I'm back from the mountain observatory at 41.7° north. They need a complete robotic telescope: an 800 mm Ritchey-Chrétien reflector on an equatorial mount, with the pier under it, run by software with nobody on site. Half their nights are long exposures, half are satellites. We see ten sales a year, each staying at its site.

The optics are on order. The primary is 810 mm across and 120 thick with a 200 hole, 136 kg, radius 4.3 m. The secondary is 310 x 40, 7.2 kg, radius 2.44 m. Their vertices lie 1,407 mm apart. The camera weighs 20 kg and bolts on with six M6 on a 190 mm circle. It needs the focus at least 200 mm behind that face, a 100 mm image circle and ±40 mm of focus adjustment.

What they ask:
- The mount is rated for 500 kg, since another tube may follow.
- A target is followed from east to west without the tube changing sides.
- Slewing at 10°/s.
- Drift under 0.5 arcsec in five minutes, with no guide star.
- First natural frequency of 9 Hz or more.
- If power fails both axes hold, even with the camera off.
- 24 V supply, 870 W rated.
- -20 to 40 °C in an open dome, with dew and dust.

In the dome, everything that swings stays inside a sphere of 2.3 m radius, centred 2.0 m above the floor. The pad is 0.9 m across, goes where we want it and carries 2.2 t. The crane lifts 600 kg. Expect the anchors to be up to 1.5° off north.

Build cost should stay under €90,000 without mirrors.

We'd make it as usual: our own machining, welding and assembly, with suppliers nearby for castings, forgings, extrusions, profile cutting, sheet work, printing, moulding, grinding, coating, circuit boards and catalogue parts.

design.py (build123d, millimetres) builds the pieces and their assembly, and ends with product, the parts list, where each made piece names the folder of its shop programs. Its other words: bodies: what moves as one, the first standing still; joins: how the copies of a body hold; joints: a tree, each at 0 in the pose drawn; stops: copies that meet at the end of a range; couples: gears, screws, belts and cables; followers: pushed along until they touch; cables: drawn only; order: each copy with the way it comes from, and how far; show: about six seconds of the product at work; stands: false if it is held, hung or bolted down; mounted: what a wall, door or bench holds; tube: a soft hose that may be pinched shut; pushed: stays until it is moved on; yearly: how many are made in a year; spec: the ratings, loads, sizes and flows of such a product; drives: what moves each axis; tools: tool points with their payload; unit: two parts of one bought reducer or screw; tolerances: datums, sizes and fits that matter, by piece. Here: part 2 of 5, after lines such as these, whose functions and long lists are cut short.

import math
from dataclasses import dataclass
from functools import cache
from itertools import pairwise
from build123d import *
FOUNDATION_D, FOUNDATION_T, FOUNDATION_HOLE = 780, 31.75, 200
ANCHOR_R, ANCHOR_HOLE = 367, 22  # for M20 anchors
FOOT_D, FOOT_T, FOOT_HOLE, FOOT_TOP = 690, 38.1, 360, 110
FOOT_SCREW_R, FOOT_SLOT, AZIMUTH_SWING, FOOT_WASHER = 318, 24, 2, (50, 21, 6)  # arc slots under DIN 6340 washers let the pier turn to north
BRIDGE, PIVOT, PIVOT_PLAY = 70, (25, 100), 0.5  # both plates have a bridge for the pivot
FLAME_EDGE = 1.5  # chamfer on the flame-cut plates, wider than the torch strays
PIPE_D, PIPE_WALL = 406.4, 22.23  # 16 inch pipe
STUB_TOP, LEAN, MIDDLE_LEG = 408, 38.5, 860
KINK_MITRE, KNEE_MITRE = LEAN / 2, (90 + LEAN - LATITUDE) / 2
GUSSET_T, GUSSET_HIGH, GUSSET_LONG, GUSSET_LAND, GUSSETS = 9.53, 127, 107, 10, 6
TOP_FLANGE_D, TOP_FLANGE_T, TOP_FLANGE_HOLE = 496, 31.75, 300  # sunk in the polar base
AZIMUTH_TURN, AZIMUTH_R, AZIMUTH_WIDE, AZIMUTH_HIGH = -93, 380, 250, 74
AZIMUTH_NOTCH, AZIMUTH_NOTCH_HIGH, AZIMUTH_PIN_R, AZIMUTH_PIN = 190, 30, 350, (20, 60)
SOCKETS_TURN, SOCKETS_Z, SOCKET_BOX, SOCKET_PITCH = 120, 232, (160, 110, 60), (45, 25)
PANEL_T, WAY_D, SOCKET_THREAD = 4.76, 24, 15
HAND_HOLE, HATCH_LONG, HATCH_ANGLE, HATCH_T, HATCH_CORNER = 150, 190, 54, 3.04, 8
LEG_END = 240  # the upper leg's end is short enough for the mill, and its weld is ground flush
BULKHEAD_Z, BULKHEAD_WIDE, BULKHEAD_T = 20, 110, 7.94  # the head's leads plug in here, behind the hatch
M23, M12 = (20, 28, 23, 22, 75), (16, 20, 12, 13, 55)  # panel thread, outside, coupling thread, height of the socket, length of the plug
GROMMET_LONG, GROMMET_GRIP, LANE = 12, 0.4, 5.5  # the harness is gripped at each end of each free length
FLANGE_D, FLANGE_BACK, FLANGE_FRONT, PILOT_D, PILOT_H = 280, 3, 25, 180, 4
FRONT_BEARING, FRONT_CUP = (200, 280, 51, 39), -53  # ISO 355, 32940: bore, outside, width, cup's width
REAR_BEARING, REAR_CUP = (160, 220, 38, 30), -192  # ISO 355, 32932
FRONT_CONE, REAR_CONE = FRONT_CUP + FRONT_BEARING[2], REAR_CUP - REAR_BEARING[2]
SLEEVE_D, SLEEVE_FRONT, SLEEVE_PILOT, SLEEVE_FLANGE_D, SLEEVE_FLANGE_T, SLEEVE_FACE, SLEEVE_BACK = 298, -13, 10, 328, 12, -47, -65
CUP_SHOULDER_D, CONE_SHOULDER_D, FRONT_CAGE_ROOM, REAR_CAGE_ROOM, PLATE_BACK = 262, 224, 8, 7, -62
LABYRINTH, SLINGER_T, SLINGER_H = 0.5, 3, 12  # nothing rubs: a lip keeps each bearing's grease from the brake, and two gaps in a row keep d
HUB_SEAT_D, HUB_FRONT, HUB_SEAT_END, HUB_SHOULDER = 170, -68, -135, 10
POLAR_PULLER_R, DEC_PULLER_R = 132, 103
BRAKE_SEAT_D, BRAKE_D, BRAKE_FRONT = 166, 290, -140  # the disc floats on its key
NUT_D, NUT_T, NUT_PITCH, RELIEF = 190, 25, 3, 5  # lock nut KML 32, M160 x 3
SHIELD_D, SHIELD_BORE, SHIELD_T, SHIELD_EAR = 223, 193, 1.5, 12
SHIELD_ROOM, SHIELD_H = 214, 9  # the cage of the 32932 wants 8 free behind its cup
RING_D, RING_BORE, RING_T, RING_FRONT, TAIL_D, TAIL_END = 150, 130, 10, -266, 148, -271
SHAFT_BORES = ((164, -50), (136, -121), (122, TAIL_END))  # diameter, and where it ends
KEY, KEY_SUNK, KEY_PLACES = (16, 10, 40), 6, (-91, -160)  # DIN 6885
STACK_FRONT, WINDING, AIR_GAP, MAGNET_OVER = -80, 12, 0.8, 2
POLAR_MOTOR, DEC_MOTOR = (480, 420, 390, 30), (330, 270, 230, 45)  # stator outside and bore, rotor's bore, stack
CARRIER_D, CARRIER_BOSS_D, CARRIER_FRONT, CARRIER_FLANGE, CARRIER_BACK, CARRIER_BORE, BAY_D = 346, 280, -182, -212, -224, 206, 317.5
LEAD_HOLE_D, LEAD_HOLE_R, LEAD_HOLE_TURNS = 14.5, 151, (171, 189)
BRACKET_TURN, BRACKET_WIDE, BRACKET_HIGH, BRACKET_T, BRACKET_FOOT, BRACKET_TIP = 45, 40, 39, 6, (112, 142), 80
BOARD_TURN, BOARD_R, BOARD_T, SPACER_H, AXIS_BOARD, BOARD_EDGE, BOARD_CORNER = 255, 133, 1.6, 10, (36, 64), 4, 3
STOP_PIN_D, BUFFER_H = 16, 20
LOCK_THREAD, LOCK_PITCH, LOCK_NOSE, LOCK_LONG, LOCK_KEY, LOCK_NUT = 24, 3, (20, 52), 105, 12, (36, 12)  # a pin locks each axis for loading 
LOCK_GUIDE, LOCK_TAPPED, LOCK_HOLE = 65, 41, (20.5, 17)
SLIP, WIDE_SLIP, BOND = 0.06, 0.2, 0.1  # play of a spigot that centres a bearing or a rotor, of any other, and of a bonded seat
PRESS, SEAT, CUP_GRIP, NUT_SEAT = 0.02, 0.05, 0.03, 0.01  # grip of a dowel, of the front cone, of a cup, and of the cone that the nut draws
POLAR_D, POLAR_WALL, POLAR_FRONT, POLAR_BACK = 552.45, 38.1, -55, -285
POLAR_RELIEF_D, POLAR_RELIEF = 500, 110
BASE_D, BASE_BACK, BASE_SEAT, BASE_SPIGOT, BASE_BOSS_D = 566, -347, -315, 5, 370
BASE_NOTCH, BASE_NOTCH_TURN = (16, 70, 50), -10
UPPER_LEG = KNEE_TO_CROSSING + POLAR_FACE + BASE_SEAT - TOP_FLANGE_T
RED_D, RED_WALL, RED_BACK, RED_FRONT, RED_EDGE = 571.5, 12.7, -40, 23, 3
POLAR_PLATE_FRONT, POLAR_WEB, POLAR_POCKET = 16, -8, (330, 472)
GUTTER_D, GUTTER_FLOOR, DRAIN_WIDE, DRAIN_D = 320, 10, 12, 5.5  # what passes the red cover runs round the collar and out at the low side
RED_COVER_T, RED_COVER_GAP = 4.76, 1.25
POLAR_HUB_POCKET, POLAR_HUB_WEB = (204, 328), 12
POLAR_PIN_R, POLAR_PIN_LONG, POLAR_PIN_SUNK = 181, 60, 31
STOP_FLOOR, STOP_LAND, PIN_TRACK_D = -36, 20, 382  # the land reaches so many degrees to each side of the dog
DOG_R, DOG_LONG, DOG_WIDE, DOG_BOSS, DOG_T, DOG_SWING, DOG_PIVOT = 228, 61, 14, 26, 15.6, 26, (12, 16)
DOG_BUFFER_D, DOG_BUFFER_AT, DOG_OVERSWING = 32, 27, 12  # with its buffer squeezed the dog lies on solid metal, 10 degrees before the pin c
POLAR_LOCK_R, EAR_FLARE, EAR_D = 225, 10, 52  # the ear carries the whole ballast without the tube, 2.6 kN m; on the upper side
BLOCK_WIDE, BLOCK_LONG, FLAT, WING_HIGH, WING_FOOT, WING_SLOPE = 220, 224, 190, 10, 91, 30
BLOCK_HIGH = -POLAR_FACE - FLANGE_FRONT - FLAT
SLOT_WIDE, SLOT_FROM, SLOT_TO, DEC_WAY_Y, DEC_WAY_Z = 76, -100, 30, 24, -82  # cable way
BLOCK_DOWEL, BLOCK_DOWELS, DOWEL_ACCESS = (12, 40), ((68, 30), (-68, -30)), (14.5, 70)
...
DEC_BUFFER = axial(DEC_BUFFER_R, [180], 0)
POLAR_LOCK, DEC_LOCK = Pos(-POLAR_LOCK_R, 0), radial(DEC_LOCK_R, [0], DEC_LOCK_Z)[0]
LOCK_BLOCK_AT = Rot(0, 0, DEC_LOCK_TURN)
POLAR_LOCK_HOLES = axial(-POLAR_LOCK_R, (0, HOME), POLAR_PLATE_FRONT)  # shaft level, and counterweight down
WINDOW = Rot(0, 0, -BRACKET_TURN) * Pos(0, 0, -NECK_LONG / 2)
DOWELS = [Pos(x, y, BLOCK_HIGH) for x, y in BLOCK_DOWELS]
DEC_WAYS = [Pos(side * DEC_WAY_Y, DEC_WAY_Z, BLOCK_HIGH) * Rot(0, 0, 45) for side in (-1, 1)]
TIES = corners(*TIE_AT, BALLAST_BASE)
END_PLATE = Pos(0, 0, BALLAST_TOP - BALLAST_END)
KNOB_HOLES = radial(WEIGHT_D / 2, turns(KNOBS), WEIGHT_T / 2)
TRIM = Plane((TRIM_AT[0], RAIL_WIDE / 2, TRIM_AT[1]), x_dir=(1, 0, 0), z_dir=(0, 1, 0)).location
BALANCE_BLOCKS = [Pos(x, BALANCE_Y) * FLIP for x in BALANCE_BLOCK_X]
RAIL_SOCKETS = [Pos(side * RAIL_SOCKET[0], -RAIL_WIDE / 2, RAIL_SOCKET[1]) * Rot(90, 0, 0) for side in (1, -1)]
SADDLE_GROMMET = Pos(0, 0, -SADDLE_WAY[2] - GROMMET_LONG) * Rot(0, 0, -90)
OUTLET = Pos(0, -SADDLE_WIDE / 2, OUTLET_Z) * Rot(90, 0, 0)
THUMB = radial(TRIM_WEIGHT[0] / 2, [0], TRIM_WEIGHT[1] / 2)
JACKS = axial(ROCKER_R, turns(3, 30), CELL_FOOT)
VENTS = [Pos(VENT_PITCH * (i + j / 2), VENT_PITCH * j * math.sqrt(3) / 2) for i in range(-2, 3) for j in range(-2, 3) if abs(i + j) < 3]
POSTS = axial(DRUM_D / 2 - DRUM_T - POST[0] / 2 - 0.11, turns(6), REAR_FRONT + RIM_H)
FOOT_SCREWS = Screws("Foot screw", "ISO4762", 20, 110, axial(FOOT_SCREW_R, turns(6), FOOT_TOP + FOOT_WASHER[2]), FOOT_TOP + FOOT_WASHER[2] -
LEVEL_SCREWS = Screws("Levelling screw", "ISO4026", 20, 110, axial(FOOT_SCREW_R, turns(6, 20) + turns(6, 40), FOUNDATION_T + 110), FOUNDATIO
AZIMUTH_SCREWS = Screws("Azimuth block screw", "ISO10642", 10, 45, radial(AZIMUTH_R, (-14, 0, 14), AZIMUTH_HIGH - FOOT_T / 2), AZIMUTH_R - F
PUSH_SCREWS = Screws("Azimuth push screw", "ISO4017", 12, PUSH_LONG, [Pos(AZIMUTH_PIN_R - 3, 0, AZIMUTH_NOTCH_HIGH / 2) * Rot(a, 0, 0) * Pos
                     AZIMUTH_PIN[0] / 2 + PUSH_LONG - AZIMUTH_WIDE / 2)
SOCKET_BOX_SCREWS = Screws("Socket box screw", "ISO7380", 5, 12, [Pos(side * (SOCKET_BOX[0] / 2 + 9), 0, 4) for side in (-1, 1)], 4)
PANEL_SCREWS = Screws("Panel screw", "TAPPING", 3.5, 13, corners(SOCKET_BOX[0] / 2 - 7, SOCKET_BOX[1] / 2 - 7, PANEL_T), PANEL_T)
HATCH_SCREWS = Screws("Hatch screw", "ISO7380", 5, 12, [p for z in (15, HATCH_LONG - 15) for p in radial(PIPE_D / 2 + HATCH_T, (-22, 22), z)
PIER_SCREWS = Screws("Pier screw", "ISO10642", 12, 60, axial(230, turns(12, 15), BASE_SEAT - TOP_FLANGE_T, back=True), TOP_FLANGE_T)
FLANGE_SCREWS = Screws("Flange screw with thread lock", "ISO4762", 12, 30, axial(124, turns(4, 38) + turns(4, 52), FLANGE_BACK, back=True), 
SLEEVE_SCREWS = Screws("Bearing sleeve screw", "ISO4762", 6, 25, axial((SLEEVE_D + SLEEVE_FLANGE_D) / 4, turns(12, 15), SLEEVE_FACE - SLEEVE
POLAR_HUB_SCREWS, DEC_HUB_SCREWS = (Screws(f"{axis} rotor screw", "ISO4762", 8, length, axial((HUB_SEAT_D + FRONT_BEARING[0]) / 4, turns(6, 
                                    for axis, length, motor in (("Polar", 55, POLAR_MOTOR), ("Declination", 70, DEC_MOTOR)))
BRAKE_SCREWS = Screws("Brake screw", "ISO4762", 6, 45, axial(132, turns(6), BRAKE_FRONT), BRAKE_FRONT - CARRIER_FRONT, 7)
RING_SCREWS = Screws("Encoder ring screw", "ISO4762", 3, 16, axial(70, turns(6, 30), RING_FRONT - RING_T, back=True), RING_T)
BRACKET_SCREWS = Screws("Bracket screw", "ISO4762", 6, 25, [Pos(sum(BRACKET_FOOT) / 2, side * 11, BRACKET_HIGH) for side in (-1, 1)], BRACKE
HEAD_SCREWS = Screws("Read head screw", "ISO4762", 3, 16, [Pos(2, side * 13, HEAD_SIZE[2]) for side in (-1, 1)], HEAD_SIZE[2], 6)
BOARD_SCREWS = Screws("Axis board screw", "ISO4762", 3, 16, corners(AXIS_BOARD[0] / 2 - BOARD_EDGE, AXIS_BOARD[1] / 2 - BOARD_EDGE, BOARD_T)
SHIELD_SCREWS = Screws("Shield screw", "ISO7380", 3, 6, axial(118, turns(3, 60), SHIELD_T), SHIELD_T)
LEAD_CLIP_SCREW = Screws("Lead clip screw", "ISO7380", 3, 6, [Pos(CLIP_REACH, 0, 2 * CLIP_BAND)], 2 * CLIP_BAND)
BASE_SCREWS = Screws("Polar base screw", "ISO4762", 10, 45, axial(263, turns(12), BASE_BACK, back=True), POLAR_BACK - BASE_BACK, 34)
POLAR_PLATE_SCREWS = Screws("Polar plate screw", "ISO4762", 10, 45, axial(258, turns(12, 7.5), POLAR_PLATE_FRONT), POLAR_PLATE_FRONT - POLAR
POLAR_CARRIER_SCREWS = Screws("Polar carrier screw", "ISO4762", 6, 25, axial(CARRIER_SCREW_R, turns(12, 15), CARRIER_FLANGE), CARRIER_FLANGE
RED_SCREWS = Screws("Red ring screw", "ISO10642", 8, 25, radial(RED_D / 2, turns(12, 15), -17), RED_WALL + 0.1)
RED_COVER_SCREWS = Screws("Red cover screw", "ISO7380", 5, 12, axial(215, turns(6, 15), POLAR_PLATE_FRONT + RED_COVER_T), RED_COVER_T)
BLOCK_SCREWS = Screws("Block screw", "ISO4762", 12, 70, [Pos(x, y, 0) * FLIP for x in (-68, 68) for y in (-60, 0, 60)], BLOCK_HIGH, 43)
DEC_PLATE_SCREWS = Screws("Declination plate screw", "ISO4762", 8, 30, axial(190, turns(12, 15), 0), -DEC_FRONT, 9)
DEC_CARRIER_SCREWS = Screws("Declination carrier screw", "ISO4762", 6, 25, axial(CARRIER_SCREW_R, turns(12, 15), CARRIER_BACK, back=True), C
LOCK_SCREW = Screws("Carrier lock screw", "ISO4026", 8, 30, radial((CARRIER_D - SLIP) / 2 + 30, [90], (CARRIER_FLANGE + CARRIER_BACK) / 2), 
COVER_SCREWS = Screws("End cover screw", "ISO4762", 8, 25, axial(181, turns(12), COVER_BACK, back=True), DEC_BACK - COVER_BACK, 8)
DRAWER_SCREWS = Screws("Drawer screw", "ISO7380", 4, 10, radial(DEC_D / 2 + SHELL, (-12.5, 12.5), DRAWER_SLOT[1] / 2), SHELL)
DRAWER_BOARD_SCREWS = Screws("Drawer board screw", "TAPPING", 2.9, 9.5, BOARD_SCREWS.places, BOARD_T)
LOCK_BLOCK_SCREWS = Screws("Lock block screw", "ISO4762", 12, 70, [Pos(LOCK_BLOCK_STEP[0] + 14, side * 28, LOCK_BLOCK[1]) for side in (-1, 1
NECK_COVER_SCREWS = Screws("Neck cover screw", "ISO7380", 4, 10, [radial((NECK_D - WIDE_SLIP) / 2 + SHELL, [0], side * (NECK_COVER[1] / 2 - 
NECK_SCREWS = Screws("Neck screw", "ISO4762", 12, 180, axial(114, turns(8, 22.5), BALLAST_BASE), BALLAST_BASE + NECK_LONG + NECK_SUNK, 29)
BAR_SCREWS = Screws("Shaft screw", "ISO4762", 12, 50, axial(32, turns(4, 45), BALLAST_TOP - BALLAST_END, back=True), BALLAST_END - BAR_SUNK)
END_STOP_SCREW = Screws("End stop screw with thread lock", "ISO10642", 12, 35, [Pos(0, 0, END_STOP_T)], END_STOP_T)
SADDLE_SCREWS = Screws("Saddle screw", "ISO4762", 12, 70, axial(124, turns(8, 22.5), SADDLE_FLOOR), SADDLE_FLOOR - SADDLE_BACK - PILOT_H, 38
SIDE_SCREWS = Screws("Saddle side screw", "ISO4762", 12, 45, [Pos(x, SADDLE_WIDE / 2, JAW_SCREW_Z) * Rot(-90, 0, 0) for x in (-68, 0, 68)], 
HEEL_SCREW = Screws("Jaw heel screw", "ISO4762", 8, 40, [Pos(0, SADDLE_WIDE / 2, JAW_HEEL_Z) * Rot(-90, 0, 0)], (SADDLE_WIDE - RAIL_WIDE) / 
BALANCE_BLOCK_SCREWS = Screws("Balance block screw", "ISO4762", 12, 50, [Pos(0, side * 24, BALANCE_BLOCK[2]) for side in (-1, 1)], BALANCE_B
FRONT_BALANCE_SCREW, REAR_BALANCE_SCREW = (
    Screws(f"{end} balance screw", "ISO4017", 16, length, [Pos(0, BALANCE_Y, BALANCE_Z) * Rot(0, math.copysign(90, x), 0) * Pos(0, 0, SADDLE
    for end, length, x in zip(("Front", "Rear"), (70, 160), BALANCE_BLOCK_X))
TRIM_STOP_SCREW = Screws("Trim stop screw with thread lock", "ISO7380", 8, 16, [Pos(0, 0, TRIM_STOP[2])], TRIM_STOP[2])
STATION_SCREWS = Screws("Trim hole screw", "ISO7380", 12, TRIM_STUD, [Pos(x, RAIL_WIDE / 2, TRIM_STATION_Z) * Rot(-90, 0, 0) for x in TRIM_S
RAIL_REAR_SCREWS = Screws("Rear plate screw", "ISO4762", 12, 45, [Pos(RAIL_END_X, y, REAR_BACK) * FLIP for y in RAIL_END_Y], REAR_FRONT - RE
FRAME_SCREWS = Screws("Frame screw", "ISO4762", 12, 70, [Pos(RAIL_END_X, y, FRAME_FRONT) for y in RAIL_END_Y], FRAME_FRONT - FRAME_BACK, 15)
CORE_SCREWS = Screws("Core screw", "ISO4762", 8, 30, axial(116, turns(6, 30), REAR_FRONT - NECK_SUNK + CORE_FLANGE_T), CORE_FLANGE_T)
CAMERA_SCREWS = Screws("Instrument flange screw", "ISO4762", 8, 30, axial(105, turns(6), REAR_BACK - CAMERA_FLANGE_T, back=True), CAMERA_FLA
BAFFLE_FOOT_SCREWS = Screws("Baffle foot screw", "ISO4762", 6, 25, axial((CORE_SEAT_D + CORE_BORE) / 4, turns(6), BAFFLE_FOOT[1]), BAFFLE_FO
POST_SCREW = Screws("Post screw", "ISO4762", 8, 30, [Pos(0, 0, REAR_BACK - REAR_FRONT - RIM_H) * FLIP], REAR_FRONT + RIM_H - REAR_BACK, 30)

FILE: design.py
CAP_SCREWS = Screws("Cap screw", "ISO7380", 4, 10, radial(CAP_D / 2, turns(3, 90), STAND_TOP + MOTOR_PLATE_T / 2), SHELL + 0.3)


# ---- Pier


def bridged_ring(d, hole, thick):
    with BuildPart() as ring:
        with BuildSketch() as outline:
            add(annulus(d, hole))
            Rectangle(hole + BRIDGE, BRIDGE)
            fillet(outline.vertices().filter_by(lambda v: math.isclose(abs(v.Y), BRIDGE / 2)), 12)
        extrude(amount=thick)
        chamfer(ring.edges().filter_by(Axis.Z, reverse=True), FLAME_EDGE)
    return ring.part


def make_foundation_plate():
    with BuildPart() as plate:
        add(bridged_ring(FOUNDATION_D, FOUNDATION_HOLE, FOUNDATION_T))
        FOOT_SCREWS.threads(through=FOUNDATION_T)
        drill(axial(ANCHOR_R, turns(6), FOUNDATION_T), ANCHOR_HOLE, FOUNDATION_T)
        drill(axial(AZIMUTH_PIN_R - 3, [AZIMUTH_TURN], FOUNDATION_T), AZIMUTH_PIN[0] - PRESS, FOUNDATION_T)
        drill([Pos(0, 0, FOUNDATION_T)], PIVOT[0] - PRESS, FOUNDATION_T)
    return plate.part


def make_base_flange():
    down = Pos(0, 0, FOOT_T - FOOT_TOP)
    with BuildPart() as flange:
        add(bridged_ring(FOOT_D, FOOT_HOLE, FOOT_T))
        with BuildSketch():
            with BuildLine(mode=Mode.PRIVATE) as swing:
                CenterArc((0, 0), FOOT_SCREW_R, -AZIMUTH_SWING, 2 * AZIMUTH_SWING)
            with PolarLocations(0, len(FOOT_SCREWS.places)):
                SlotArc(swing.wire(), FOOT_SLOT)
        extrude(amount=FOOT_T, mode=Mode.SUBTRACT)
        drill([Pos(0, 0, FOOT_T)], PIVOT[0] + PIVOT_PLAY, FOOT_T)
        LEVEL_SCREWS.threads(down, through=FOOT_T)
        AZIMUTH_SCREWS.threads(down * AZIMUTH)
    return flange.part


def mitred_pipe(long, start, end):
    """Pipe along z; each end rises toward +x by its mitre."""
    with BuildPart() as pipe:
        extrude(annulus(PIPE_D, PIPE_D - 2 * PIPE_WALL, -PIPE_D), long + 2 * PIPE_D)
        split(bisect_by=Plane.XY.rotated((0, -start, 0)))
        split(bisect_by=Plane(Pos(0, 0, long) * Rot(0, -end, 0)), keep=Keep.BOTTOM)
    return pipe.part


def make_stub():
    own = Pos(0, 0, -FOOT_TOP)
    with BuildPart() as stub:
        add(mitred_pipe(STUB_TOP - FOOT_TOP, 0, KINK_MITRE))
        drill(within([own], STUB_WAYS), WAY_D, PIPE_WALL + 1)  # cable ways
        SOCKET_BOX_SCREWS.threads(own * SOCKETS)
    return stub.part


def make_middle_leg():
    return mitred_pipe(MIDDLE_LEG, -KINK_MITRE, -KNEE_MITRE)


def make_upper_leg():
    return mitred_pipe(UPPER_LEG - LEG_END, KNEE_MITRE, 0)


def hand_hole():
    with BuildSketch(Plane.XZ) as hole:
        with Locations((0, LEG_END / 2)):
            Circle(HAND_HOLE / 2)
    return hole.sketch


def make_leg_end():
    with BuildPart() as leg:
        extrude(annulus(PIPE_D, PIPE_D - 2 * PIPE_WALL), LEG_END)
        extrude(hand_hole(), -PIPE_D, mode=Mode.SUBTRACT)
        HATCH_SCREWS.threads(HATCH)
    return leg.part


def make_hatch():
    with BuildPart() as hatch:
        with BuildSketch(Plane.XZ.rotated((0, 0, -HATCH_ANGLE / 2))):
            with Locations((PIPE_D / 2, 0)):
                Rectangle(HATCH_T, HATCH_LONG, align=Align.MIN)
        revolve(axis=Axis.Z, revolution_arc=HATCH_ANGLE)
        fillet(hatch.edges().sort_by(SortBy.LENGTH)[:4], HATCH_CORNER)
        HATCH_SCREWS.clearance(depth=HATCH_T + 1)
    return hatch.part


def make_gusset():
    with BuildPart() as gusset:
        with BuildSketch():
            Polygon((GUSSET_LAND, 0), (GUSSET_LONG, 0), (GUSSET_LONG, GUSSET_LAND / 2), (GUSSET_LAND / 2, GUSSET_HIGH), (0, GUSSET_HIGH), (0, GUSSET_LAND), align=None)
        extrude(amount=GUSSET_T)
    return gusset.part


def make_top_flange():  # its face is skimmed after welding
    with BuildPart() as flange:
        extrude(annulus(TOP_FLANGE_D, TOP_FLANGE_HOLE), TOP_FLANGE_T)
        chamfer(flange.edges().filter_by(GeomType.CIRCLE), FLAME_EDGE)
        PIER_SCREWS.clearance(Pos(0, 0, TOP_FLANGE_T - BASE_SEAT))
    return flange.part


def make_azimuth_block():
    with BuildPart() as block:
        extrude(annulus(2 * AZIMUTH_R, FOOT_D), AZIMUTH_HIGH)
        Box(AZIMUTH_R + 1, AZIMUTH_WIDE, AZIMUTH_HIGH, align=(Align.MIN, Align.CENTER, Align.MIN), mode=Mode.INTERSECT)
        Box(AZIMUTH_R + 1, AZIMUTH_NOTCH, AZIMUTH_NOTCH_HIGH, align=(Align.MIN, Align.CENTER, Align.MIN), mode=Mode.SUBTRACT)  # room for the pin
        AZIMUTH_SCREWS.clearance()
        PUSH_SCREWS.threads(through=(AZIMUTH_WIDE - AZIMUTH_NOTCH) / 2)
    return block.part


def saddled_box(size, high, foot, d):
    """A solid box with a foot that lies on a cylinder of diameter d, whose axis runs along x."""
    with BuildPart() as box:
        with BuildSketch(Plane.XY.offset(-20)):
            RectangleRounded(*foot, 8)
        extrude(amount=24)
        with Locations(Pos(0, 0, -d / 2) * Rot(0, 90, 0)):
            Cylinder(d / 2 + 4, foot[0], mode=Mode.INTERSECT)
        with BuildSketch(Plane.XY.offset(-20)):
            RectangleRounded(*size, 6)
        extrude(amount=20 + high)
        with Locations(Pos(0, 0, -d / 2) * Rot(0, 90, 0)):
            Cylinder(d / 2, foot[0], mode=Mode.SUBTRACT)
    return box.part


def make_socket_box():
    long, wide, high = SOCKET_BOX
    with BuildPart() as box:
        add(saddled_box((long, wide), high, (long + 36, wide + 8), PIPE_D))
        with BuildSketch(Plane.XY.offset(high)):
            Rectangle(long - 2 * SHELL, wide - 2 * SHELL)
            with Locations(*[(p.position.X, p.position.Y) for p in PANEL_SCREWS.places]):
                RectangleRounded(12, 12, 3, mode=Mode.SUBTRACT)
        extrude(amount=-high - 20, mode=Mode.SUBTRACT)
        SOCKET_BOX_SCREWS.clearance(depth=5)
        PANEL_SCREWS.threads(Pos(0, 0, high))
    return box.part


def socket_holes(thick=PANEL_T):
    places = deeper(PANEL_HOLES, PANEL_T - thick)
    drill(places[:2], M23[0], thick)  # M20 x 1.5 for M23 motor sockets
    drill(places[2:], M12[0], thick)  # M16 x 1.5 for M12 sockets


def make_bulkhead():
    with BuildPart() as bulkhead:
        with BuildSketch():
            Circle(PIPE_D / 2 - PIPE_WALL - WIDE_SLIP)
            Rectangle(PIPE_D, BULKHEAD_WIDE, mode=Mode.INTERSECT)
        extrude(amount=BULKHEAD_T)
        socket_holes(BULKHEAD_T)
    return bulkhead.part


def make_socket_panel():
    with BuildPart() as panel:
        with BuildSketch():
            RectangleRounded(*SOCKET_BOX[:2], 6)
        extrude(amount=PANEL_T)
        socket_holes()
        PANEL_SCREWS.clearance()
    return panel.part


# ---- Pieces of both spindles


def make_hollow_shaft():
    front, rear, (wide, middle, narrow) = FRONT_BEARING[0] + SEAT, REAR_BEARING[0], SHAFT_BORES
    nose, thread_end = FLANGE_FRONT + PILOT_H, REAR_CONE - NUT_T - 2
    with BuildPart() as shaft:
        revolve(half_section(
            (wide[0], nose, 1), (PILOT_D - SLIP, nose, 1), (PILOT_D - SLIP, FLANGE_FRONT), (FLANGE_D, FLANGE_FRONT, 1), (FLANGE_D, FLANGE_BACK, 1),
            (CONE_SHOULDER_D, FLANGE_BACK), (CONE_SHOULDER_D, FRONT_CONE + SLINGER_T), (front, FRONT_CONE + SLINGER_T), (front, HUB_FRONT, 1), (HUB_SEAT_D - SLIP, HUB_FRONT),
            (HUB_SEAT_D - SLIP, HUB_SEAT_END, 1), (BRAKE_SEAT_D - SLIP, HUB_SEAT_END), (BRAKE_SEAT_D - SLIP, REAR_CUP + 5, 1), (rear + NUT_SEAT, REAR_CUP + 5),
            (rear + NUT_SEAT, REAR_CONE + 2), (rear - RELIEF, REAR_CONE + 2), (rear - RELIEF, REAR_CONE + 2 - RELIEF), (rear, REAR_CONE + 2 - RELIEF), (rear, thread_end, 2),
            (TAIL_D, thread_end), (TAIL_D, RING_FRONT), (RING_BORE - PRESS, RING_FRONT), (RING_BORE - PRESS, TAIL_END, 0.5), (narrow[0], TAIL_END, 1.5),
            (narrow[0], middle[1]), middle, (middle[0], wide[1]), wide), Axis.Z)
        add([place * make_key() for place in KEYS], mode=Mode.SUBTRACT)
        FLANGE_SCREWS.clearance()
        POLAR_HUB_SCREWS.threads()
        RING_SCREWS.threads()
        ream_blind(DEC_PIN, STOP_PIN_D - PRESS, DEC_PIN_SUNK)
    return shaft.part


def make_labyrinth_ring():
    hole, front, skirt = FRONT_BEARING[0] + SEAT + SLIP, FRONT_CONE + SLINGER_T, FLANGE_D - 2 * SLINGER_T
    with BuildPart() as ring:
        revolve(half_section((hole, front, 1), (FLANGE_D, front, 0.5), (FLANGE_D, front - SLINGER_H, 0.5), (skirt, front - SLINGER_H), (skirt, FRONT_CONE), (hole, FRONT_CONE)), Axis.Z)
    return ring.part


def make_bearing_sleeve():
    seat, lip, floor, pilot = FRONT_BEARING[1] - CUP_GRIP, FRONT_BEARING[0] + 2 * LABYRINTH, FRONT_CUP - FRONT_CAGE_ROOM, SLEEVE_FACE + SLEEVE_PILOT
    with BuildPart() as sleeve:
        revolve(half_section((lip, SLEEVE_BACK), (SLEEVE_D, SLEEVE_BACK, 1), (SLEEVE_D, SLEEVE_FACE - SLEEVE_FLANGE_T), (SLEEVE_FLANGE_D, SLEEVE_FACE - SLEEVE_FLANGE_T, 1),
                             (SLEEVE_FLANGE_D, SLEEVE_FACE), (SLEEVE_D - SLIP, SLEEVE_FACE), (SLEEVE_D - SLIP, pilot), (SLEEVE_D - 2, pilot + 2),
                             (SLEEVE_D - 2, SLEEVE_FRONT, 1), (seat, SLEEVE_FRONT, 1), (seat, FRONT_CUP), (CUP_SHOULDER_D, FRONT_CUP), (CUP_SHOULDER_D, floor), (lip, floor, 1)), Axis.Z)
        SLEEVE_SCREWS.clearance()
    return sleeve.part


def sleeve_seat():
    """The corners of a front plate's bore, from the labyrinth back to the face that bears the sleeve."""
    return (FLANGE_D + 2 * LABYRINTH, SLEEVE_FRONT + 1), (SLEEVE_D, SLEEVE_FRONT + 1), (SLEEVE_D, SLEEVE_FACE, 1)


def make_lock_pin():
    d, long = LOCK_NOSE
    with BuildPart() as pin:
        revolve(half_section((0, 0), (d - SLIP, 0, 1.5), (d - SLIP, long - 2), (LOCK_THREAD, long), (LOCK_THREAD, LOCK_LONG, 2), (0, LOCK_LONG)), Axis.Z)
        with BuildSketch(Plane.XY.offset(LOCK_LONG)):
            RegularPolygon(LOCK_KEY / 2 + 0.08, 6, major_radius=False)
        extrude(amount=-LOCK_KEY, mode=Mode.SUBTRACT)
    return pin.part


def lock_guide(at):
    """The lock pin's hole: tapped above, reamed below."""
    core, end = LOCK_THREAD - LOCK_PITCH, LOCK_TAPPED + 2 * LOCK_PITCH
    bore(deeper([at], -LOCK_GUIDE), (LOCK_THREAD, -LOCK_TAPPED), (core, -LOCK_TAPPED), (core, -end), (LOCK_NOSE[0], -end - 0.3), (LOCK_NOSE[0], -LOCK_GUIDE))


def keyway_size(seat):
    """DIN 6885 keyway in a hub: its width, and its depth from the axis."""
    return KEY[0] + 0.04, seat / 2 + KEY[1] - KEY_SUNK + 0.3


def keyway(seat, z):
    with BuildSketch(Plane.XY.offset(z)) as sketch:
        Rectangle(*keyway_size(seat)[::-1], align=(Align.MIN, Align.CENTER))
    return sketch.sketch


def rotor_hub(motor):
    seat, back, step = motor[2] - BOND, hub_back(motor), STACK_FRONT + MAGNET_OVER
    with BuildPart() as hub:
        revolve(half_section((HUB_SEAT_D, HUB_FRONT, 1), (motor[2] + HUB_SHOULDER, HUB_FRONT), (motor[2] + HUB_SHOULDER, step), (seat, step), (seat, back, 1), (HUB_SEAT_D, back)), Axis.Z)
        extrude(keyway(HUB_SEAT_D, back), HUB_FRONT - back, mode=Mode.SUBTRACT)
    return hub.part


def make_polar_rotor_hub():  # three threads take the rods that lower it into the stator and draw it out
    back = hub_back(POLAR_MOTOR)
    with BuildPart() as hub:
        add(rotor_hub(POLAR_MOTOR))
        extrude(annulus(*POLAR_HUB_POCKET[::-1], back), HUB_FRONT - POLAR_HUB_WEB - back, mode=Mode.SUBTRACT)
        POLAR_HUB_SCREWS.clearance()
        drill(axial(POLAR_PULLER_R, turns(3, 60), HUB_FRONT), 8, POLAR_HUB_WEB)
        ream_blind(POLAR_PIN, STOP_PIN_D - PRESS, POLAR_PIN_SUNK)
    return hub.part


def make_declination_rotor_hub():
    with BuildPart() as hub:
        add(rotor_hub(DEC_MOTOR))
        DEC_HUB_SCREWS.clearance()
        tap_blind(axial(DEC_PULLER_R, turns(3, 60), hub_back(DEC_MOTOR), back=True), 8, 16)
    return hub.part


def make_bearing_carrier():
    seat, lip, floor = REAR_BEARING[1] - CUP_GRIP, BRAKE_SEAT_D + 2 * LABYRINTH, REAR_CUP + REAR_CAGE_ROOM
    with BuildPart() as carrier:
        revolve(half_section((lip, CARRIER_FRONT), (CARRIER_BOSS_D, CARRIER_FRONT, 1), (CARRIER_BOSS_D, CARRIER_FLANGE), (CARRIER_D - SLIP, CARRIER_FLANGE, 1), (CARRIER_D - SLIP, CARRIER_BACK, 1),
                             (seat, CARRIER_BACK, 1), (seat, REAR_CUP), (CARRIER_BORE, REAR_CUP), (CARRIER_BORE, floor), (lip, floor)), Axis.Z)
        DEC_CARRIER_SCREWS.clearance()
        BRAKE_SCREWS.threads()
        BRACKET_SCREWS.threads(BRACKET)
        BOARD_SCREWS.threads(BOARD)
        SHIELD_SCREWS.threads(SHIELD)
        for clip in LEAD_CLIPS:
            LEAD_CLIP_SCREW.threads(clip)
        drill(axial(LEAD_HOLE_R, LEAD_HOLE_TURNS, CARRIER_BACK, back=True), LEAD_HOLE_D, CARRIER_FLANGE - CARRIER_BACK)
    return carrier.part


def make_grease_shield():  # keeps the rear bearing's grease off the encoder
    with BuildPart() as shield:
        with BuildSketch() as foot:
            Circle(SHIELD_D / 2)
            with Locations(*[p * Pos(-SHIELD_EAR / 2, 0, -SHIELD_T) for p in SHIELD_SCREWS.places]):
                SlotCenterToCenter(SHIELD_EAR, SHIELD_EAR)
            fillet(foot.vertices().filter_by(lambda v: math.hypot(v.X, v.Y) < SHIELD_D / 2 + 1 and abs(v.Y) > 1), 4)
        extrude(amount=SHIELD_T)
        extrude(annulus(SHIELD_D), SHIELD_H)
        extrude(annulus(SHIELD_ROOM), SHIELD_H - SHIELD_T, mode=Mode.SUBTRACT)
        extrude(annulus(SHIELD_BORE), SHIELD_H, mode=Mode.SUBTRACT)
        SHIELD_SCREWS.clearance()
    return shield.part


def make_read_head_bracket():
    with BuildPart() as bracket:
        with BuildSketch(Plane.XZ):
            Polygon((BRACKET_FOOT[0], 0), (BRACKET_FOOT[1], 0), (BRACKET_FOOT[1], BRACKET_HIGH), (BRACKET_TIP, BRACKET_HIGH),
                    (BRACKET_TIP, BRACKET_HIGH - BRACKET_T), (BRACKET_FOOT[0], BRACKET_HIGH - BRACKET_T), align=None)
        extrude(amount=BRACKET_WIDE / 2, both=True)
        BRACKET_SCREWS.clearance()
        HEAD_SCREWS.threads(BRACKET.inverse() * HEAD, through=BRACKET_T)
    return bracket.part


def circuit_board(size, screws):
    with BuildPart() as board:
        with BuildSketch():
            RectangleRounded(*size, BOARD_CORNER)
        extrude(amount=BOARD_T)
        drill(screws.places, 3.2, BOARD_T)
    return board.part


def make_axis_board():
    return circuit_board(AXIS_BOARD, BOARD_SCREWS)


# ---- Polar unit


def base_notch():
    deep, wide, _ = BASE_NOTCH
    with BuildSketch(Plane.XY.offset(BASE_BACK)) as notch:
        with PolarLocations(BASE_D / 2, 1, BASE_NOTCH_TURN):
            RectangleRounded(2 * deep, wide, 10)
    return notch.sketch


def make_polar_base():
    top, floor = CARRIER_BACK + PILOT_H, POLAR_BACK + BASE_SPIGOT
    with BuildPart() as base:
        revolve(half_section((BAY_D, BASE_SEAT), (TOP_FLANGE_D + 2, BASE_SEAT), (TOP_FLANGE_D + 2, BASE_BACK), (BASE_D, BASE_BACK, 2), (BASE_D, POLAR_BACK, 2),
                             (POLAR_RELIEF_D - SLIP, POLAR_BACK), (POLAR_RELIEF_D - SLIP, floor, 1),
                             (BASE_BOSS_D, floor), (BASE_BOSS_D, top), (CARRIER_D, top), (CARRIER_D, CARRIER_BACK), (BAY_D, CARRIER_BACK)), Axis.Z)
        extrude(base_notch(), BASE_NOTCH[2], mode=Mode.SUBTRACT)
        BASE_SCREWS.clearance()
        PIER_SCREWS.threads(through=floor - BASE_SEAT)
        POLAR_CARRIER_SCREWS.threads()
    return base.part


def make_polar_barrel():
    seat, shoulder, raw = POLAR_MOTOR[0] + BOND, STACK_FRONT - POLAR_MOTOR[3], POLAR_D - 2 * POLAR_WALL
    with BuildPart() as barrel:
        revolve(half_section((POLAR_RELIEF_D, POLAR_BACK), (POLAR_D, POLAR_BACK), (POLAR_D, POLAR_FRONT), (seat, POLAR_FRONT, 1), (seat, shoulder), (raw, shoulder),
                             (raw, POLAR_BACK + POLAR_RELIEF), (POLAR_RELIEF_D, POLAR_BACK + POLAR_RELIEF)), Axis.Z)
        BASE_SCREWS.threads()
        POLAR_PLATE_SCREWS.threads()
    return barrel.part

def ring_part(d, hole, first, last):
    """The part of a ring between two angles, with round corners."""
    with BuildSketch() as part:
        add(annulus(d, hole))
        Polygon((0, 0), *[(p.position.X, p.position.Y) for p in axial(d, [first + (last - first) * k / 4 for k in range(5)], 0)], align=None, mode=Mode.INTERSECT)
        fillet(part.vertices(), 12)
    return part.sketch


def polar_plate_rooms():
    """The rooms in the back of the polar front plate, each with its floor. The land between the ends of the first one backs the buffers and the dog."""
    with BuildSketch() as dog_room:
        Polygon((0, 0), *[(p.position.X, p.position.Y) for p in axial(DOG_LONG, [side * (DOG_SWING + DOG_OVERSWING) for side in (-1, 1)], 0)], align=None)
        offset(amount=DOG_WIDE / 2)
        Circle(DOG_BOSS / 2 + 1.5)
    return [("recess", Rot(0, 0, 180) * ring_part(*POLAR_POCKET[::-1], STOP_LAND, 360 - STOP_LAND), POLAR_WEB),
            ("track of the pin", ring_part(PIN_TRACK_D, POLAR_POCKET[0], 180 - 1.5 * STOP_LAND, 180 + 1.5 * STOP_LAND), STOP_FLOOR),
            ("room for the dog", Pos(-DOG_R, 0) * dog_room.sketch, STOP_FLOOR),
            *[("nest of a buffer", Pos(p.position.X, p.position.Y) * annulus(DOG_BUFFER_D + 0.4), STOP_FLOOR) for p in POLAR_BUFFERS]]


def drain():
    with BuildSketch(Plane.XY.offset(GUTTER_FLOOR)) as channel:
        with Locations(((GUTTER_D - DRAIN_WIDE + RED_D) / 4, 0)):
            SlotCenterToCenter((RED_D - GUTTER_D + DRAIN_WIDE) / 2, DRAIN_WIDE)
    return channel.sketch


def make_polar_front_plate():
    step, spigot, front = RED_D - 2 * RED_WALL - 0.2, POLAR_MOTOR[0] + BOND - SLIP, POLAR_PLATE_FRONT
    with BuildPart() as plate:
        revolve(half_section((POLAR_POCKET[0], SLEEVE_FACE), (POLAR_POCKET[0], PLATE_BACK), (spigot, PLATE_BACK, 1), (spigot, POLAR_FRONT), (POLAR_D, POLAR_FRONT, 1), (POLAR_D, RED_BACK), (step, RED_BACK),
                             (step, front, 1), (GUTTER_D, front), (GUTTER_D, GUTTER_FLOOR), (COLLAR_D, GUTTER_FLOOR), (COLLAR_D, GUTTER_FLOOR + COLLAR_H),
                             (FLANGE_D + 2 * LABYRINTH, GUTTER_FLOOR + COLLAR_H, 0.5), *sleeve_seat()), Axis.Z)
        for _, room, floor in polar_plate_rooms():
            extrude(Pos(0, 0, PLATE_BACK) * room, floor - PLATE_BACK, dir=(0, 0, 1), mode=Mode.SUBTRACT)
        extrude(drain(), front - GUTTER_FLOOR, mode=Mode.SUBTRACT)
        drill(POLAR_LOCK_HOLES, *LOCK_HOLE)
        POLAR_PLATE_SCREWS.clearance()
        SLEEVE_SCREWS.threads()
        RED_SCREWS.threads()
        RED_COVER_SCREWS.threads()
        tap_blind([DOG], DOG_PIVOT[0] - 2, 19)
    return plate.part


def make_red_ring():
    with BuildPart() as ring:
        revolve(half_section((RED_D - 2 * RED_WALL, RED_BACK), (RED_D, RED_BACK), (RED_D, RED_FRONT, RED_EDGE), (RED_D - 2 * RED_WALL, RED_FRONT)), Axis.Z)
        RED_SCREWS.clearance()
        drill(radial(RED_D / 2, [0], GUTTER_FLOOR + 2), DRAIN_D, RED_WALL + 1)
    return ring.part


def make_red_cover():
    with BuildPart() as cover:
        extrude(annulus(RED_D - 2 * RED_WALL - 1, FLANGE_D + 2 * RED_COVER_GAP), RED_COVER_T)
        drill(deeper(POLAR_LOCK_HOLES, POLAR_PLATE_FRONT - RED_COVER_T), LOCK_HOLE[0] + 1.5, RED_COVER_T)
        RED_COVER_SCREWS.clearance(Pos(0, 0, -POLAR_PLATE_FRONT))
    return cover.part


def make_stop_dog():  # swings aside, so that the polar axis gets a little more than a whole turn
    with BuildPart() as dog:
        with BuildSketch():
            Circle(DOG_BOSS / 2)
            with Locations((DOG_LONG / 2, 0)):
                SlotOverall(DOG_LONG, DOG_WIDE)
        extrude(amount=DOG_T)
        drill([Pos(0, 0, DOG_T)], DOG_PIVOT[0] + 0.1, DOG_T)
    return dog.part


# ---- Declination unit


def make_red_block():
    wing_top = WING_FOOT + WING_HIGH / math.tan(math.radians(WING_SLOPE))
    with BuildPart() as block:
        with BuildSketch(Plane.XZ):
            Polygon((0, 0), (BLOCK_WIDE / 2, 0), (BLOCK_WIDE / 2, BLOCK_HIGH + WING_HIGH), (wing_top, BLOCK_HIGH + WING_HIGH), (WING_FOOT, BLOCK_HIGH), (0, BLOCK_HIGH), align=None)
            mirror(about=Plane.YZ)
        extrude(amount=BLOCK_LONG / 2, both=True)
        with BuildSketch() as ear:
            with Locations(POLAR_LOCK):
                Circle(EAR_D / 2)
                Polygon(*[(p.position.X, p.position.Y) for side in (1, -1) for flank in axial(EAR_D / 2, [side * (90 + EAR_FLARE)], 0)
                          for p in (flank * Pos(0, -side * POLAR_LOCK_R), flank)[::side]], align=None)
            Rectangle(BLOCK_WIDE, BLOCK_LONG)
            fillet(ear.vertices().filter_by(lambda v: math.isclose(v.X, -BLOCK_WIDE / 2) and abs(v.Y) < BLOCK_LONG / 2 - 1), 12)
        extrude(amount=LOCK_GUIDE)
        lock_guide(POLAR_LOCK)
        bore([FLIP], (PILOT_D + 2, 0), (PILOT_D, -1), (PILOT_D, -PILOT_H - 0.5))
        with BuildSketch():  # cable way
            with Locations((0, (SLOT_FROM + SLOT_TO) / 2)):
                RectangleRounded(SLOT_WIDE, SLOT_TO - SLOT_FROM, 16)
        extrude(amount=BLOCK_HIGH, mode=Mode.SUBTRACT)
        FLANGE_SCREWS.threads(Pos(0, 0, -FLANGE_FRONT))
        BLOCK_SCREWS.clearance()
        wide, deep = DOWEL_ACCESS  # the reamer and the dowels go in from below, once the barrel is bolted on
        bore([p * FLIP for p in deeper(DOWELS, BLOCK_HIGH)], (wide, -deep), (BLOCK_DOWEL[0] - PRESS, -deep), (BLOCK_DOWEL[0] - PRESS, -BLOCK_HIGH))
    return block.part


def drawer_slot():
    with BuildSketch(Plane.YZ) as slot:
        with Locations((0, DRAWER_SLOT[1] / 2)):
            RectangleRounded(*DRAWER_SLOT)
    return DRAWER * slot.sketch


def make_board_drawer():
    (wide, high), on_board, tray = DRAWER_FACE, DRAWER.inverse() * DRAWER_BOARD, DRAWER_SLOT[0] - 10
    with BuildPart() as drawer:
        extrude(annulus(DEC_D + 2 * SHELL, DEC_D, (DRAWER_SLOT[1] - high) / 2), high)
        Box(DEC_D, wide, DEC_D, align=(Align.MIN, Align.CENTER, Align.CENTER), mode=Mode.INTERSECT)
        with BuildSketch(Plane.XY.offset(DRAWER_PLAY)):  # a fork, which passes a screw of the carrier
            with Locations((DRAWER_BOARD_R - AXIS_BOARD[1] / 2 - 2, 0)):
                Rectangle(DEC_D, tray, align=(Align.MIN, Align.CENTER))
            Circle(DEC_D / 2 + 1, mode=Mode.INTERSECT)
            Rectangle(CARRIER_D + 2, 12, mode=Mode.SUBTRACT)
        extrude(amount=SHELL)
        with BuildSketch(Plane.XY.offset(DRAWER_PLAY)):  # ribs
            with Locations(*[(CARRIER_D / 2, side * (tray - SHELL) / 2) for side in (-1, 1)]):
                Rectangle(DEC_D, SHELL, align=(Align.MIN, Align.CENTER))
            Circle(DEC_D / 2 + 1, mode=Mode.INTERSECT)
        extrude(amount=DRAWER_SLOT[1] / 2)
        with Locations(*deeper(within([on_board], DRAWER_BOARD_SCREWS.places), BOARD_T + BOSS_H)):
            Cylinder(3.5, BOSS_H, align=UP)
        DRAWER_SCREWS.clearance(depth=SHELL + 1)
        DRAWER_BOARD_SCREWS.threads(on_board)
    return drawer.part


def make_declination_barrel():
    seat, shoulder, on_flat = DEC_MOTOR[0] + BOND, STACK_FRONT - DEC_MOTOR[3], DEC_ON_BLOCK.inverse()
    with BuildPart() as barrel:
        revolve(half_section((CARRIER_D, DEC_BACK, 1), (DEC_D, DEC_BACK), (DEC_D, DEC_FRONT), (seat, DEC_FRONT, 1), (seat, shoulder), (BAY_D, shoulder),
                             (BAY_D, CARRIER_FLANGE), (CARRIER_D, CARRIER_FLANGE)), Axis.Z)
        with Locations((-FLAT, 0, FLAT_END)):  # seat of the red block
            Box(DEC_D, DEC_D, DEC_D, align=(Align.MAX, Align.CENTER, Align.MAX), mode=Mode.SUBTRACT)
        drill([on_flat * p * FLIP for p in DEC_WAYS], WAY_D, 26)  # power and signals apart
        extrude(drawer_slot(), DEC_D, mode=Mode.SUBTRACT)
        DRAWER_SCREWS.threads(DRAWER)
        BLOCK_SCREWS.threads(on_flat)
        ream_blind([on_flat * p * FLIP for p in DOWELS], BLOCK_DOWEL[0] - PRESS, BLOCK_DOWEL[1] / 2)
        DEC_PLATE_SCREWS.threads()
        DEC_CARRIER_SCREWS.threads()
        COVER_SCREWS.threads()
        LOCK_SCREW.threads(through=(DEC_D - CARRIER_D) / 2 + 1)
    return barrel.part


def make_declination_front_plate():
    spigot = DEC_MOTOR[0] + BOND - SLIP
    with BuildPart() as plate:
        revolve(half_section((spigot, SLEEVE_FACE, 1), (spigot, DEC_FRONT), (DEC_D, DEC_FRONT), (DEC_D, 0, 2), (COLLAR_D, 0), (COLLAR_D, COLLAR_H),
                             (FLANGE_D + 2 * LABYRINTH, COLLAR_H, 0.5), *sleeve_seat()), Axis.Z)
        DEC_PLATE_SCREWS.clearance()
        SLEEVE_SCREWS.threads()
        LOCK_BLOCK_SCREWS.threads(LOCK_BLOCK_AT, through=-DEC_FRONT)
        ream_blind(DEC_BUFFER, STOP_PIN_D - PRESS, DEC_POST_SUNK)
    return plate.part


def make_lock_block():
    (wide, high), (heel, step), toe = LOCK_BLOCK, LOCK_BLOCK_STEP, DEC_LOCK_R + LOCK_GUIDE
    with BuildPart() as block:
        with BuildSketch(Plane.XZ):
            Polygon((heel, 0), (toe, 0), (toe, high), (DEC_LOCK_R, high), (DEC_LOCK_R, step), (heel, step), align=None)
        extrude(amount=wide / 2, both=True)
        lock_guide(DEC_LOCK)
        LOCK_BLOCK_SCREWS.clearance()
    return block.part


def cover_notches():  # for the cables and for the read head's bracket
    with BuildSketch(Plane.XY.offset(DEC_BACK)) as notches:
        with Locations(*axial(COVER_NOTCH[1] / 2 + COVER_NOTCH[0] / 2, (180, BRACKET_TURN), 0)):
            RectangleRounded(COVER_NOTCH[1] - COVER_NOTCH[0], COVER_NOTCH[0], 12)
    return notches.sketch


def make_end_cover():
    with BuildPart() as cover:
        revolve(half_section((NECK_BORE, COVER_FRONT), (CARRIER_D - WIDE_SLIP, COVER_FRONT, 1), (CARRIER_D - WIDE_SLIP, DEC_BACK), (DEC_D, DEC_BACK), (DEC_D, COVER_BACK, 3),
                             (NECK_D, COVER_BACK), (NECK_D, COVER_BACK + NECK_SUNK), (NECK_BORE, COVER_BACK + NECK_SUNK)), Axis.Z)
        extrude(cover_notches(), COVER_FRONT - DEC_BACK, mode=Mode.SUBTRACT)
        COVER_SCREWS.clearance()
        NECK_SCREWS.threads(BALLAST_ON_DEC, through=COVER_FRONT - COVER_BACK)
    return cover.part


def neck_window():
    with BuildSketch(Plane.YZ) as window:
        RectangleRounded(*NECK_WINDOW)
    return WINDOW * window.sketch


def make_neck_cover():
    wide, long = NECK_COVER
    with BuildPart() as cover:
        extrude(annulus(NECK_D - WIDE_SLIP + 2 * SHELL, NECK_D - WIDE_SLIP), long, both=True)
        with BuildSketch(Plane.YZ):
            RectangleRounded(wide, long, HATCH_CORNER)
        extrude(amount=NECK_D, mode=Mode.INTERSECT)
        NECK_COVER_SCREWS.clearance(depth=SHELL + 1)
    return cover.part


def make_ballast_neck():
    with BuildPart() as neck:
        revolve(half_section((NECK_BORE, NECK_SUNK), (NECK_D - WIDE_SLIP, NECK_SUNK, 1), (NECK_D - WIDE_SLIP, -NECK_LONG - NECK_SUNK, 1), (NECK_BORE, -NECK_LONG - NECK_SUNK)), Axis.Z)
        drill(deeper(NECK_SCREWS.places, BALLAST_BASE - NECK_SUNK), 14.5, NECK_LONG + 2 * NECK_SUNK)
        extrude(neck_window(), NECK_D, mode=Mode.SUBTRACT)
        NECK_COVER_SCREWS.threads(WINDOW)
    return neck.part


def ballast_slab(thick, edge):
    with BuildPart() as slab:
        with BuildSketch():
            RectangleRounded(BALLAST, BALLAST, BALLAST_R)
        extrude(amount=thick)
        chamfer(slab.edges().group_by(Axis.Z)[-1], edge)
    return slab.part


def make_ballast_base():
    diagonal = (BALLAST / 2 - BALLAST_R) * math.sqrt(2) + BALLAST_R
    with BuildPart() as base:
        add(ballast_slab(BALLAST_BASE, 1))
        extrude(annulus(NECK_D), NECK_SUNK, mode=Mode.SUBTRACT)
        extrude(annulus(BALLAST_BAY[0]), BALLAST_BAY[1], mode=Mode.SUBTRACT)
        NECK_SCREWS.clearance()
        drill(TIES, TIE_D, BALLAST_BASE)
        tap_blind(radial(BALLAST / 2, turns(4), BALLAST_BASE / 2) + radial(diagonal, turns(4, 45), BALLAST_BASE / 2), 12, 18)  # for lifting eyes
    return base.part


def make_ballast_plate():
    with BuildPart() as plate:
        add(ballast_slab(BALLAST_T, 1))
        with BuildSketch():
            RectangleRounded(*BALLAST_WINDOW)
        extrude(amount=BALLAST_T, mode=Mode.SUBTRACT)
        drill(corners(*TIE_AT, BALLAST_T), TIE_D + 1, BALLAST_T)
    return plate.part


def make_ballast_end_plate():
    with BuildPart() as plate:
        add(ballast_slab(BALLAST_END, 1))
        extrude(annulus(BAR_D + 0.2, z=BALLAST_END), -BAR_SUNK, mode=Mode.SUBTRACT)
        bore(corners(*TIE_AT, BALLAST_END), (TIE_NUT_D + 2, -TIE_NUT_H), (TIE_D + 1, -TIE_NUT_H), (TIE_D + 1, -BALLAST_END))
        BAR_SCREWS.clearance(END_PLATE.inverse())
        drill(axial(GUIDE_HOLE_X, turns(2), BALLAST_END), GUIDE_HOLE_D, BALLAST_END)
        tap_blind([p for x, y in SPARE_HOLES for p in corners(x, y, BALLAST_END)], 12, 18)
    return plate.part


def make_tie_nut():
    with BuildPart() as nut:
        revolve(half_section((TIE_D, 0), (TIE_NUT_D, 0), (TIE_NUT_D, TIE_NUT_H, 1), (METRIC[TIE_D][1], TIE_NUT_H), (METRIC[TIE_D][1], TIE_NUT_THREAD), (TIE_D, TIE_NUT_THREAD)), Axis.Z)
        with BuildSketch(Plane.XY.offset(TIE_NUT_THREAD)):
            RegularPolygon(TIE_NUT_KEY / 2 + 0.08, 6, major_radius=False)
        extrude(amount=TIE_NUT_H, mode=Mode.SUBTRACT)
    return nut.part


def make_counterweight_shaft():
    with BuildPart() as shaft:
        extrude(annulus(BAR_D, z=-BAR_SUNK), BAR_SUNK + BAR_LONG)
        BAR_SCREWS.threads(Pos(0, 0, -BALLAST_TOP))
        END_STOP_SCREW.threads(Pos(0, 0, BAR_LONG))
    return shaft.part


def make_end_stop():
    with BuildPart() as stop:
        revolve(half_section((0, 0), (END_STOP_D, 0, 0.5), (END_STOP_D, END_STOP_T, 1.5), (0, END_STOP_T)), Axis.Z)
        END_STOP_SCREW.clearance()
    return stop.part


def make_counterweight():
    hole, core, (wide, deep), (throat, shoulder) = BAR_D + 0.4, METRIC[KNOB_THREAD][1], KNOB_RECESS, THRUST_THROAT
    with BuildPart() as weight:
        revolve(half_section((hole, 0, 1.5), (WEIGHT_D, 0, 1.5), (WEIGHT_D, WEIGHT_T, 1.5), (hole, WEIGHT_T, 1.5)), Axis.Z)
        bore(KNOB_HOLES, (wide, -deep), (KNOB_THREAD, -deep - 0.3 * (wide - KNOB_THREAD)), (KNOB_THREAD, -KNOB_TAPPED), (core, -KNOB_TAPPED),
             (core, -shoulder), (throat, -shoulder - 0.3 * (core - throat)), (throat, (hole - WEIGHT_D) / 2 - 1))
    return weight.part


def make_thrust_pin():
    with BuildPart() as pin:
        revolve(half_section((0, 0), (THRUST_NOSE[0], 0, 0.8), THRUST_NOSE, (THRUST_PIN_D, THRUST_NOSE[1]), (THRUST_PIN_D, THRUST_PIN_LONG, 0.5), (0, THRUST_PIN_LONG)), Axis.Z)
    return pin.part


# ---- Saddle


def make_saddle_neck():
    top, lip = SADDLE_BACK + PILOT_H, FLANGE_FRONT + 10
    with BuildPart() as neck:
        revolve(half_section((PILOT_D, FLANGE_FRONT, 1), (FLANGE_D - WIDE_SLIP, FLANGE_FRONT, 1), (FLANGE_D - WIDE_SLIP, top, 1), (SADDLE_NECK_BORE, top, 1), (SADDLE_NECK_BORE, lip), (PILOT_D, lip)), Axis.Z)
        FLANGE_SCREWS.threads()
        SADDLE_SCREWS.threads()
        ream_blind(radial(FLANGE_D / 2, turns(4), DEC_LOCK_Z), *LOCK_HOLE)  # for the lock pin
    return neck.part


def saddle_way():
    wide, long, deep = SADDLE_WAY
    with BuildSketch(Plane.XY.offset(-deep)) as channel:
        with Locations((0, (wide / 2 - long) / 2)):
            SlotOverall(long + wide / 2, wide, rotation=90)
    return channel.sketch


def saddle_section(*corners):
    """A length of the saddle from the corners (y, z) of its section; z runs from the dovetail's floor."""
    with BuildPart() as length:
        with BuildSketch(Plane.YZ):
            Polygon(*corners, align=None)
        extrude(amount=SADDLE_LONG / 2, both=True)
        with BuildSketch():
            RectangleRounded(SADDLE_LONG, SADDLE_WIDE, SADDLE_CORNER)
        extrude(amount=SADDLE_FLOOR, both=True, mode=Mode.INTERSECT)
    return length.part


def flank(side, inset):
    """The point (y, z) of the dovetail's flank that lies so far inside its foot."""
    return side * (RAIL_WIDE / 2 - inset), inset * DOVETAIL_H / UNDERCUT


def make_saddle():
    back, edge, tip, own = SADDLE_BACK - SADDLE_FLOOR, RAIL_WIDE / 2, flank(-1, UNDERCUT - DOVETAIL_EDGE), Pos(0, 0, -SADDLE_FLOOR)
    with BuildPart() as saddle:
        add(saddle_section((-SADDLE_WIDE / 2, back), (edge, back), (edge, 0), (-edge, 0), tip, (tip[0], DOVETAIL_H), (-SADDLE_WIDE / 2, DOVETAIL_H)))
        with Locations((0, edge, JAW_HEEL_Z)):
            Box(SADDLE_LONG, 2 * JAW_HEEL[0], JAW_HEEL[1], mode=Mode.SUBTRACT)
        extrude(annulus(FLANGE_D, z=back), PILOT_H, mode=Mode.SUBTRACT)
        extrude(annulus(SADDLE_HOLE, z=back), SADDLE_GROMMET.position.Z - back, mode=Mode.SUBTRACT)
        extrude(saddle_way(), SADDLE_WAY[2], mode=Mode.SUBTRACT)
        drill([SADDLE_GROMMET * FLIP], WAY_D, GROMMET_LONG)
        drill([OUTLET], WAY_D, (SADDLE_WIDE + SADDLE_WAY[0]) / 2 - SADDLE_WAY[1])
        SADDLE_SCREWS.clearance(own)
        SIDE_SCREWS.threads()
        HEEL_SCREW.threads()
    return saddle.part


def make_saddle_jaw():
    back, foot, tip = SADDLE_BACK - SADDLE_FLOOR, flank(1, -JAW_GAP), flank(1, UNDERCUT - DOVETAIL_EDGE)
    root = flank(1, DOVETAIL_EDGE)
    with BuildPart() as jaw:
        add(saddle_section((foot[0], back), (SADDLE_WIDE / 2, back), (SADDLE_WIDE / 2, DOVETAIL_H), (tip[0], DOVETAIL_H), tip, root, (foot[0], root[1])))
        with Locations((0, RAIL_WIDE / 2, JAW_HEEL_Z + WIDE_SLIP / 2)):
            Box(SADDLE_LONG, 2 * JAW_HEEL[0], JAW_HEEL[1] - WIDE_SLIP)
        SIDE_SCREWS.clearance()
        HEEL_SCREW.clearance()
    return jaw.part


def make_tube_plate():
    start, end = RAIL_POCKET
    edge, neck = flank(1, DOVETAIL_EDGE), flank(1, UNDERCUT * (DOVETAIL_H + 1) / DOVETAIL_H)
    with BuildPart() as plate:
        with BuildSketch(Plane.YZ.offset(REAR_FRONT)):
            Polygon((0, 0), (edge[0], 0), edge, neck, (RAIL_WIDE / 2, neck[1]), (RAIL_WIDE / 2, RAIL_T), (0, RAIL_T), align=None)
            mirror(about=Plane.YZ)
        extrude(amount=FRAME_BACK - REAR_FRONT)
        with BuildSketch(Plane.XY.offset(RAIL_FLOOR)):
            with Locations(((start + end) / 2, 0)):
                RectangleRounded(end - start, RAIL_WIDE - 2 * RAIL_RIM, 20)
        extrude(amount=RAIL_T, mode=Mode.SUBTRACT)
        drill(RAIL_SOCKETS, M12[0], RAIL_RIM)  # M16 x 1.5 for M12 sockets, on the upper side
        for block in BALANCE_BLOCKS:
            BALANCE_BLOCK_SCREWS.threads(block)
        RAIL_REAR_SCREWS.threads(TUBE_ON_RAIL)
        FRAME_SCREWS.threads(TUBE_ON_RAIL)
        tap_blind([TRIM, *STATION_SCREWS.places], STATION_SCREWS.d, TRIM_STUD + 3)
    return plate.part


def make_balance_block():
    with BuildPart() as block:
        Box(*BALANCE_BLOCK, align=UP)
        BALANCE_BLOCK_SCREWS.clearance()
        FRONT_BALANCE_SCREW.threads(BALANCE_BLOCKS[0].inverse(), through=BALANCE_BLOCK[0])
    return block.part


def make_trim_rod():
    d, long = TRIM_ROD
    with BuildPart() as rod:
        revolve(half_section((0, -TRIM_STUD), (12, -TRIM_STUD, 1.2), (12, -4), (9.4, -4), (9.4, 0), (d, 0), (d, long, 1.5), (0, long)), Axis.Z)
        TRIM_STOP_SCREW.threads(Pos(0, 0, long))
        drill(radial(d / 2, [0], long - 30), 5.5, d)  # for a tommy bar
    return rod.part


def make_trim_weight():
    d, long = TRIM_WEIGHT
    with BuildPart() as weight:
        revolve(half_section((TRIM_HOLE, 0), (d, 0, 2), (d, long, 2), (TRIM_HOLE, long)), Axis.Z)
        drill(THUMB, 6, d / 2)
    return weight.part


# ---- Mirror box


def make_rear_plate():
    with BuildPart() as plate:
        with BuildSketch(Plane.XY.offset(REAR_BACK)) as outline:
            Circle(DRUM_D / 2)
            Rectangle(FRAME / 2, RAIL_WIDE, align=(Align.MAX, Align.CENTER))
            fillet(outline.vertices().filter_by(lambda v: v.X < 0), 12)
            Circle(REAR_HOLE / 2, mode=Mode.SUBTRACT)
        extrude(amount=REAR_FRONT - REAR_BACK)
        chamfer(plate.edges().group_by(Axis.Z)[0], GRIP_EDGE)
        extrude(annulus(RIM_D, RIM_D - 2 * RIM_WIDE, REAR_FRONT), RIM_H)
        extrude(annulus(CORE_FLANGE_D, z=REAR_FRONT), -NECK_SUNK, mode=Mode.SUBTRACT)
        drill(within(axial(VENT_R, turns(3, 90), REAR_FRONT), VENTS), VENT_D, REAR_FRONT - REAR_BACK)
        drill([Pos(x, y, REAR_BACK) * FLIP for x, y in CAMERA_SOCKETS], 16, REAR_FRONT - REAR_BACK)  # M16 x 1.5
        RAIL_REAR_SCREWS.clearance()
        drill(deeper(JACKS, CELL_FOOT - REAR_FRONT), JACK_D, REAR_FRONT - REAR_BACK)  # M20 x 1.5
        ream_blind(within(deeper(JACKS, CELL_FOOT - REAR_FRONT), [Pos(0, ROCKER_PIN_Y)]), CELL_PIN_HOLE, 19)
        CORE_SCREWS.threads()
        CAMERA_SCREWS.threads()
        for post in POSTS:
            POST_SCREW.clearance(post)
    return plate.part


def make_instrument_flange():
    with BuildPart() as flange:
        revolve(half_section((REAR_HOLE, 0), (CAMERA_FLANGE_D, 0, 1), (CAMERA_FLANGE_D, CAMERA_FLANGE_T, 1), (REAR_HOLE, CAMERA_FLANGE_T)), Axis.Z)
        CAMERA_SCREWS.clearance(Pos(0, 0, CAMERA_FLANGE_T - REAR_BACK))
        tap_blind(axial(95, turns(6, 30), 0, back=True), 6, 14)  # for the camera
    return flange.part


def make_mirror_core():
    foot = REAR_FRONT - NECK_SUNK
    with BuildPart() as core:
        revolve(half_section((CORE_BORE, foot), (CORE_FLANGE_D - WIDE_SLIP, foot, 1), (CORE_FLANGE_D - WIDE_SLIP, foot + CORE_FLANGE_T), (CORE_D, foot + CORE_FLANGE_T),
                             (CORE_D, LINER_BACK), (CORE_SEAT_D, LINER_BACK), (CORE_SEAT_D, CORE_TOP, 1), (CORE_BORE, CORE_TOP)), Axis.Z)
        CORE_SCREWS.clearance()
        BAFFLE_FOOT_SCREWS.threads(Pos(0, 0, CORE_TOP))
    return core.part
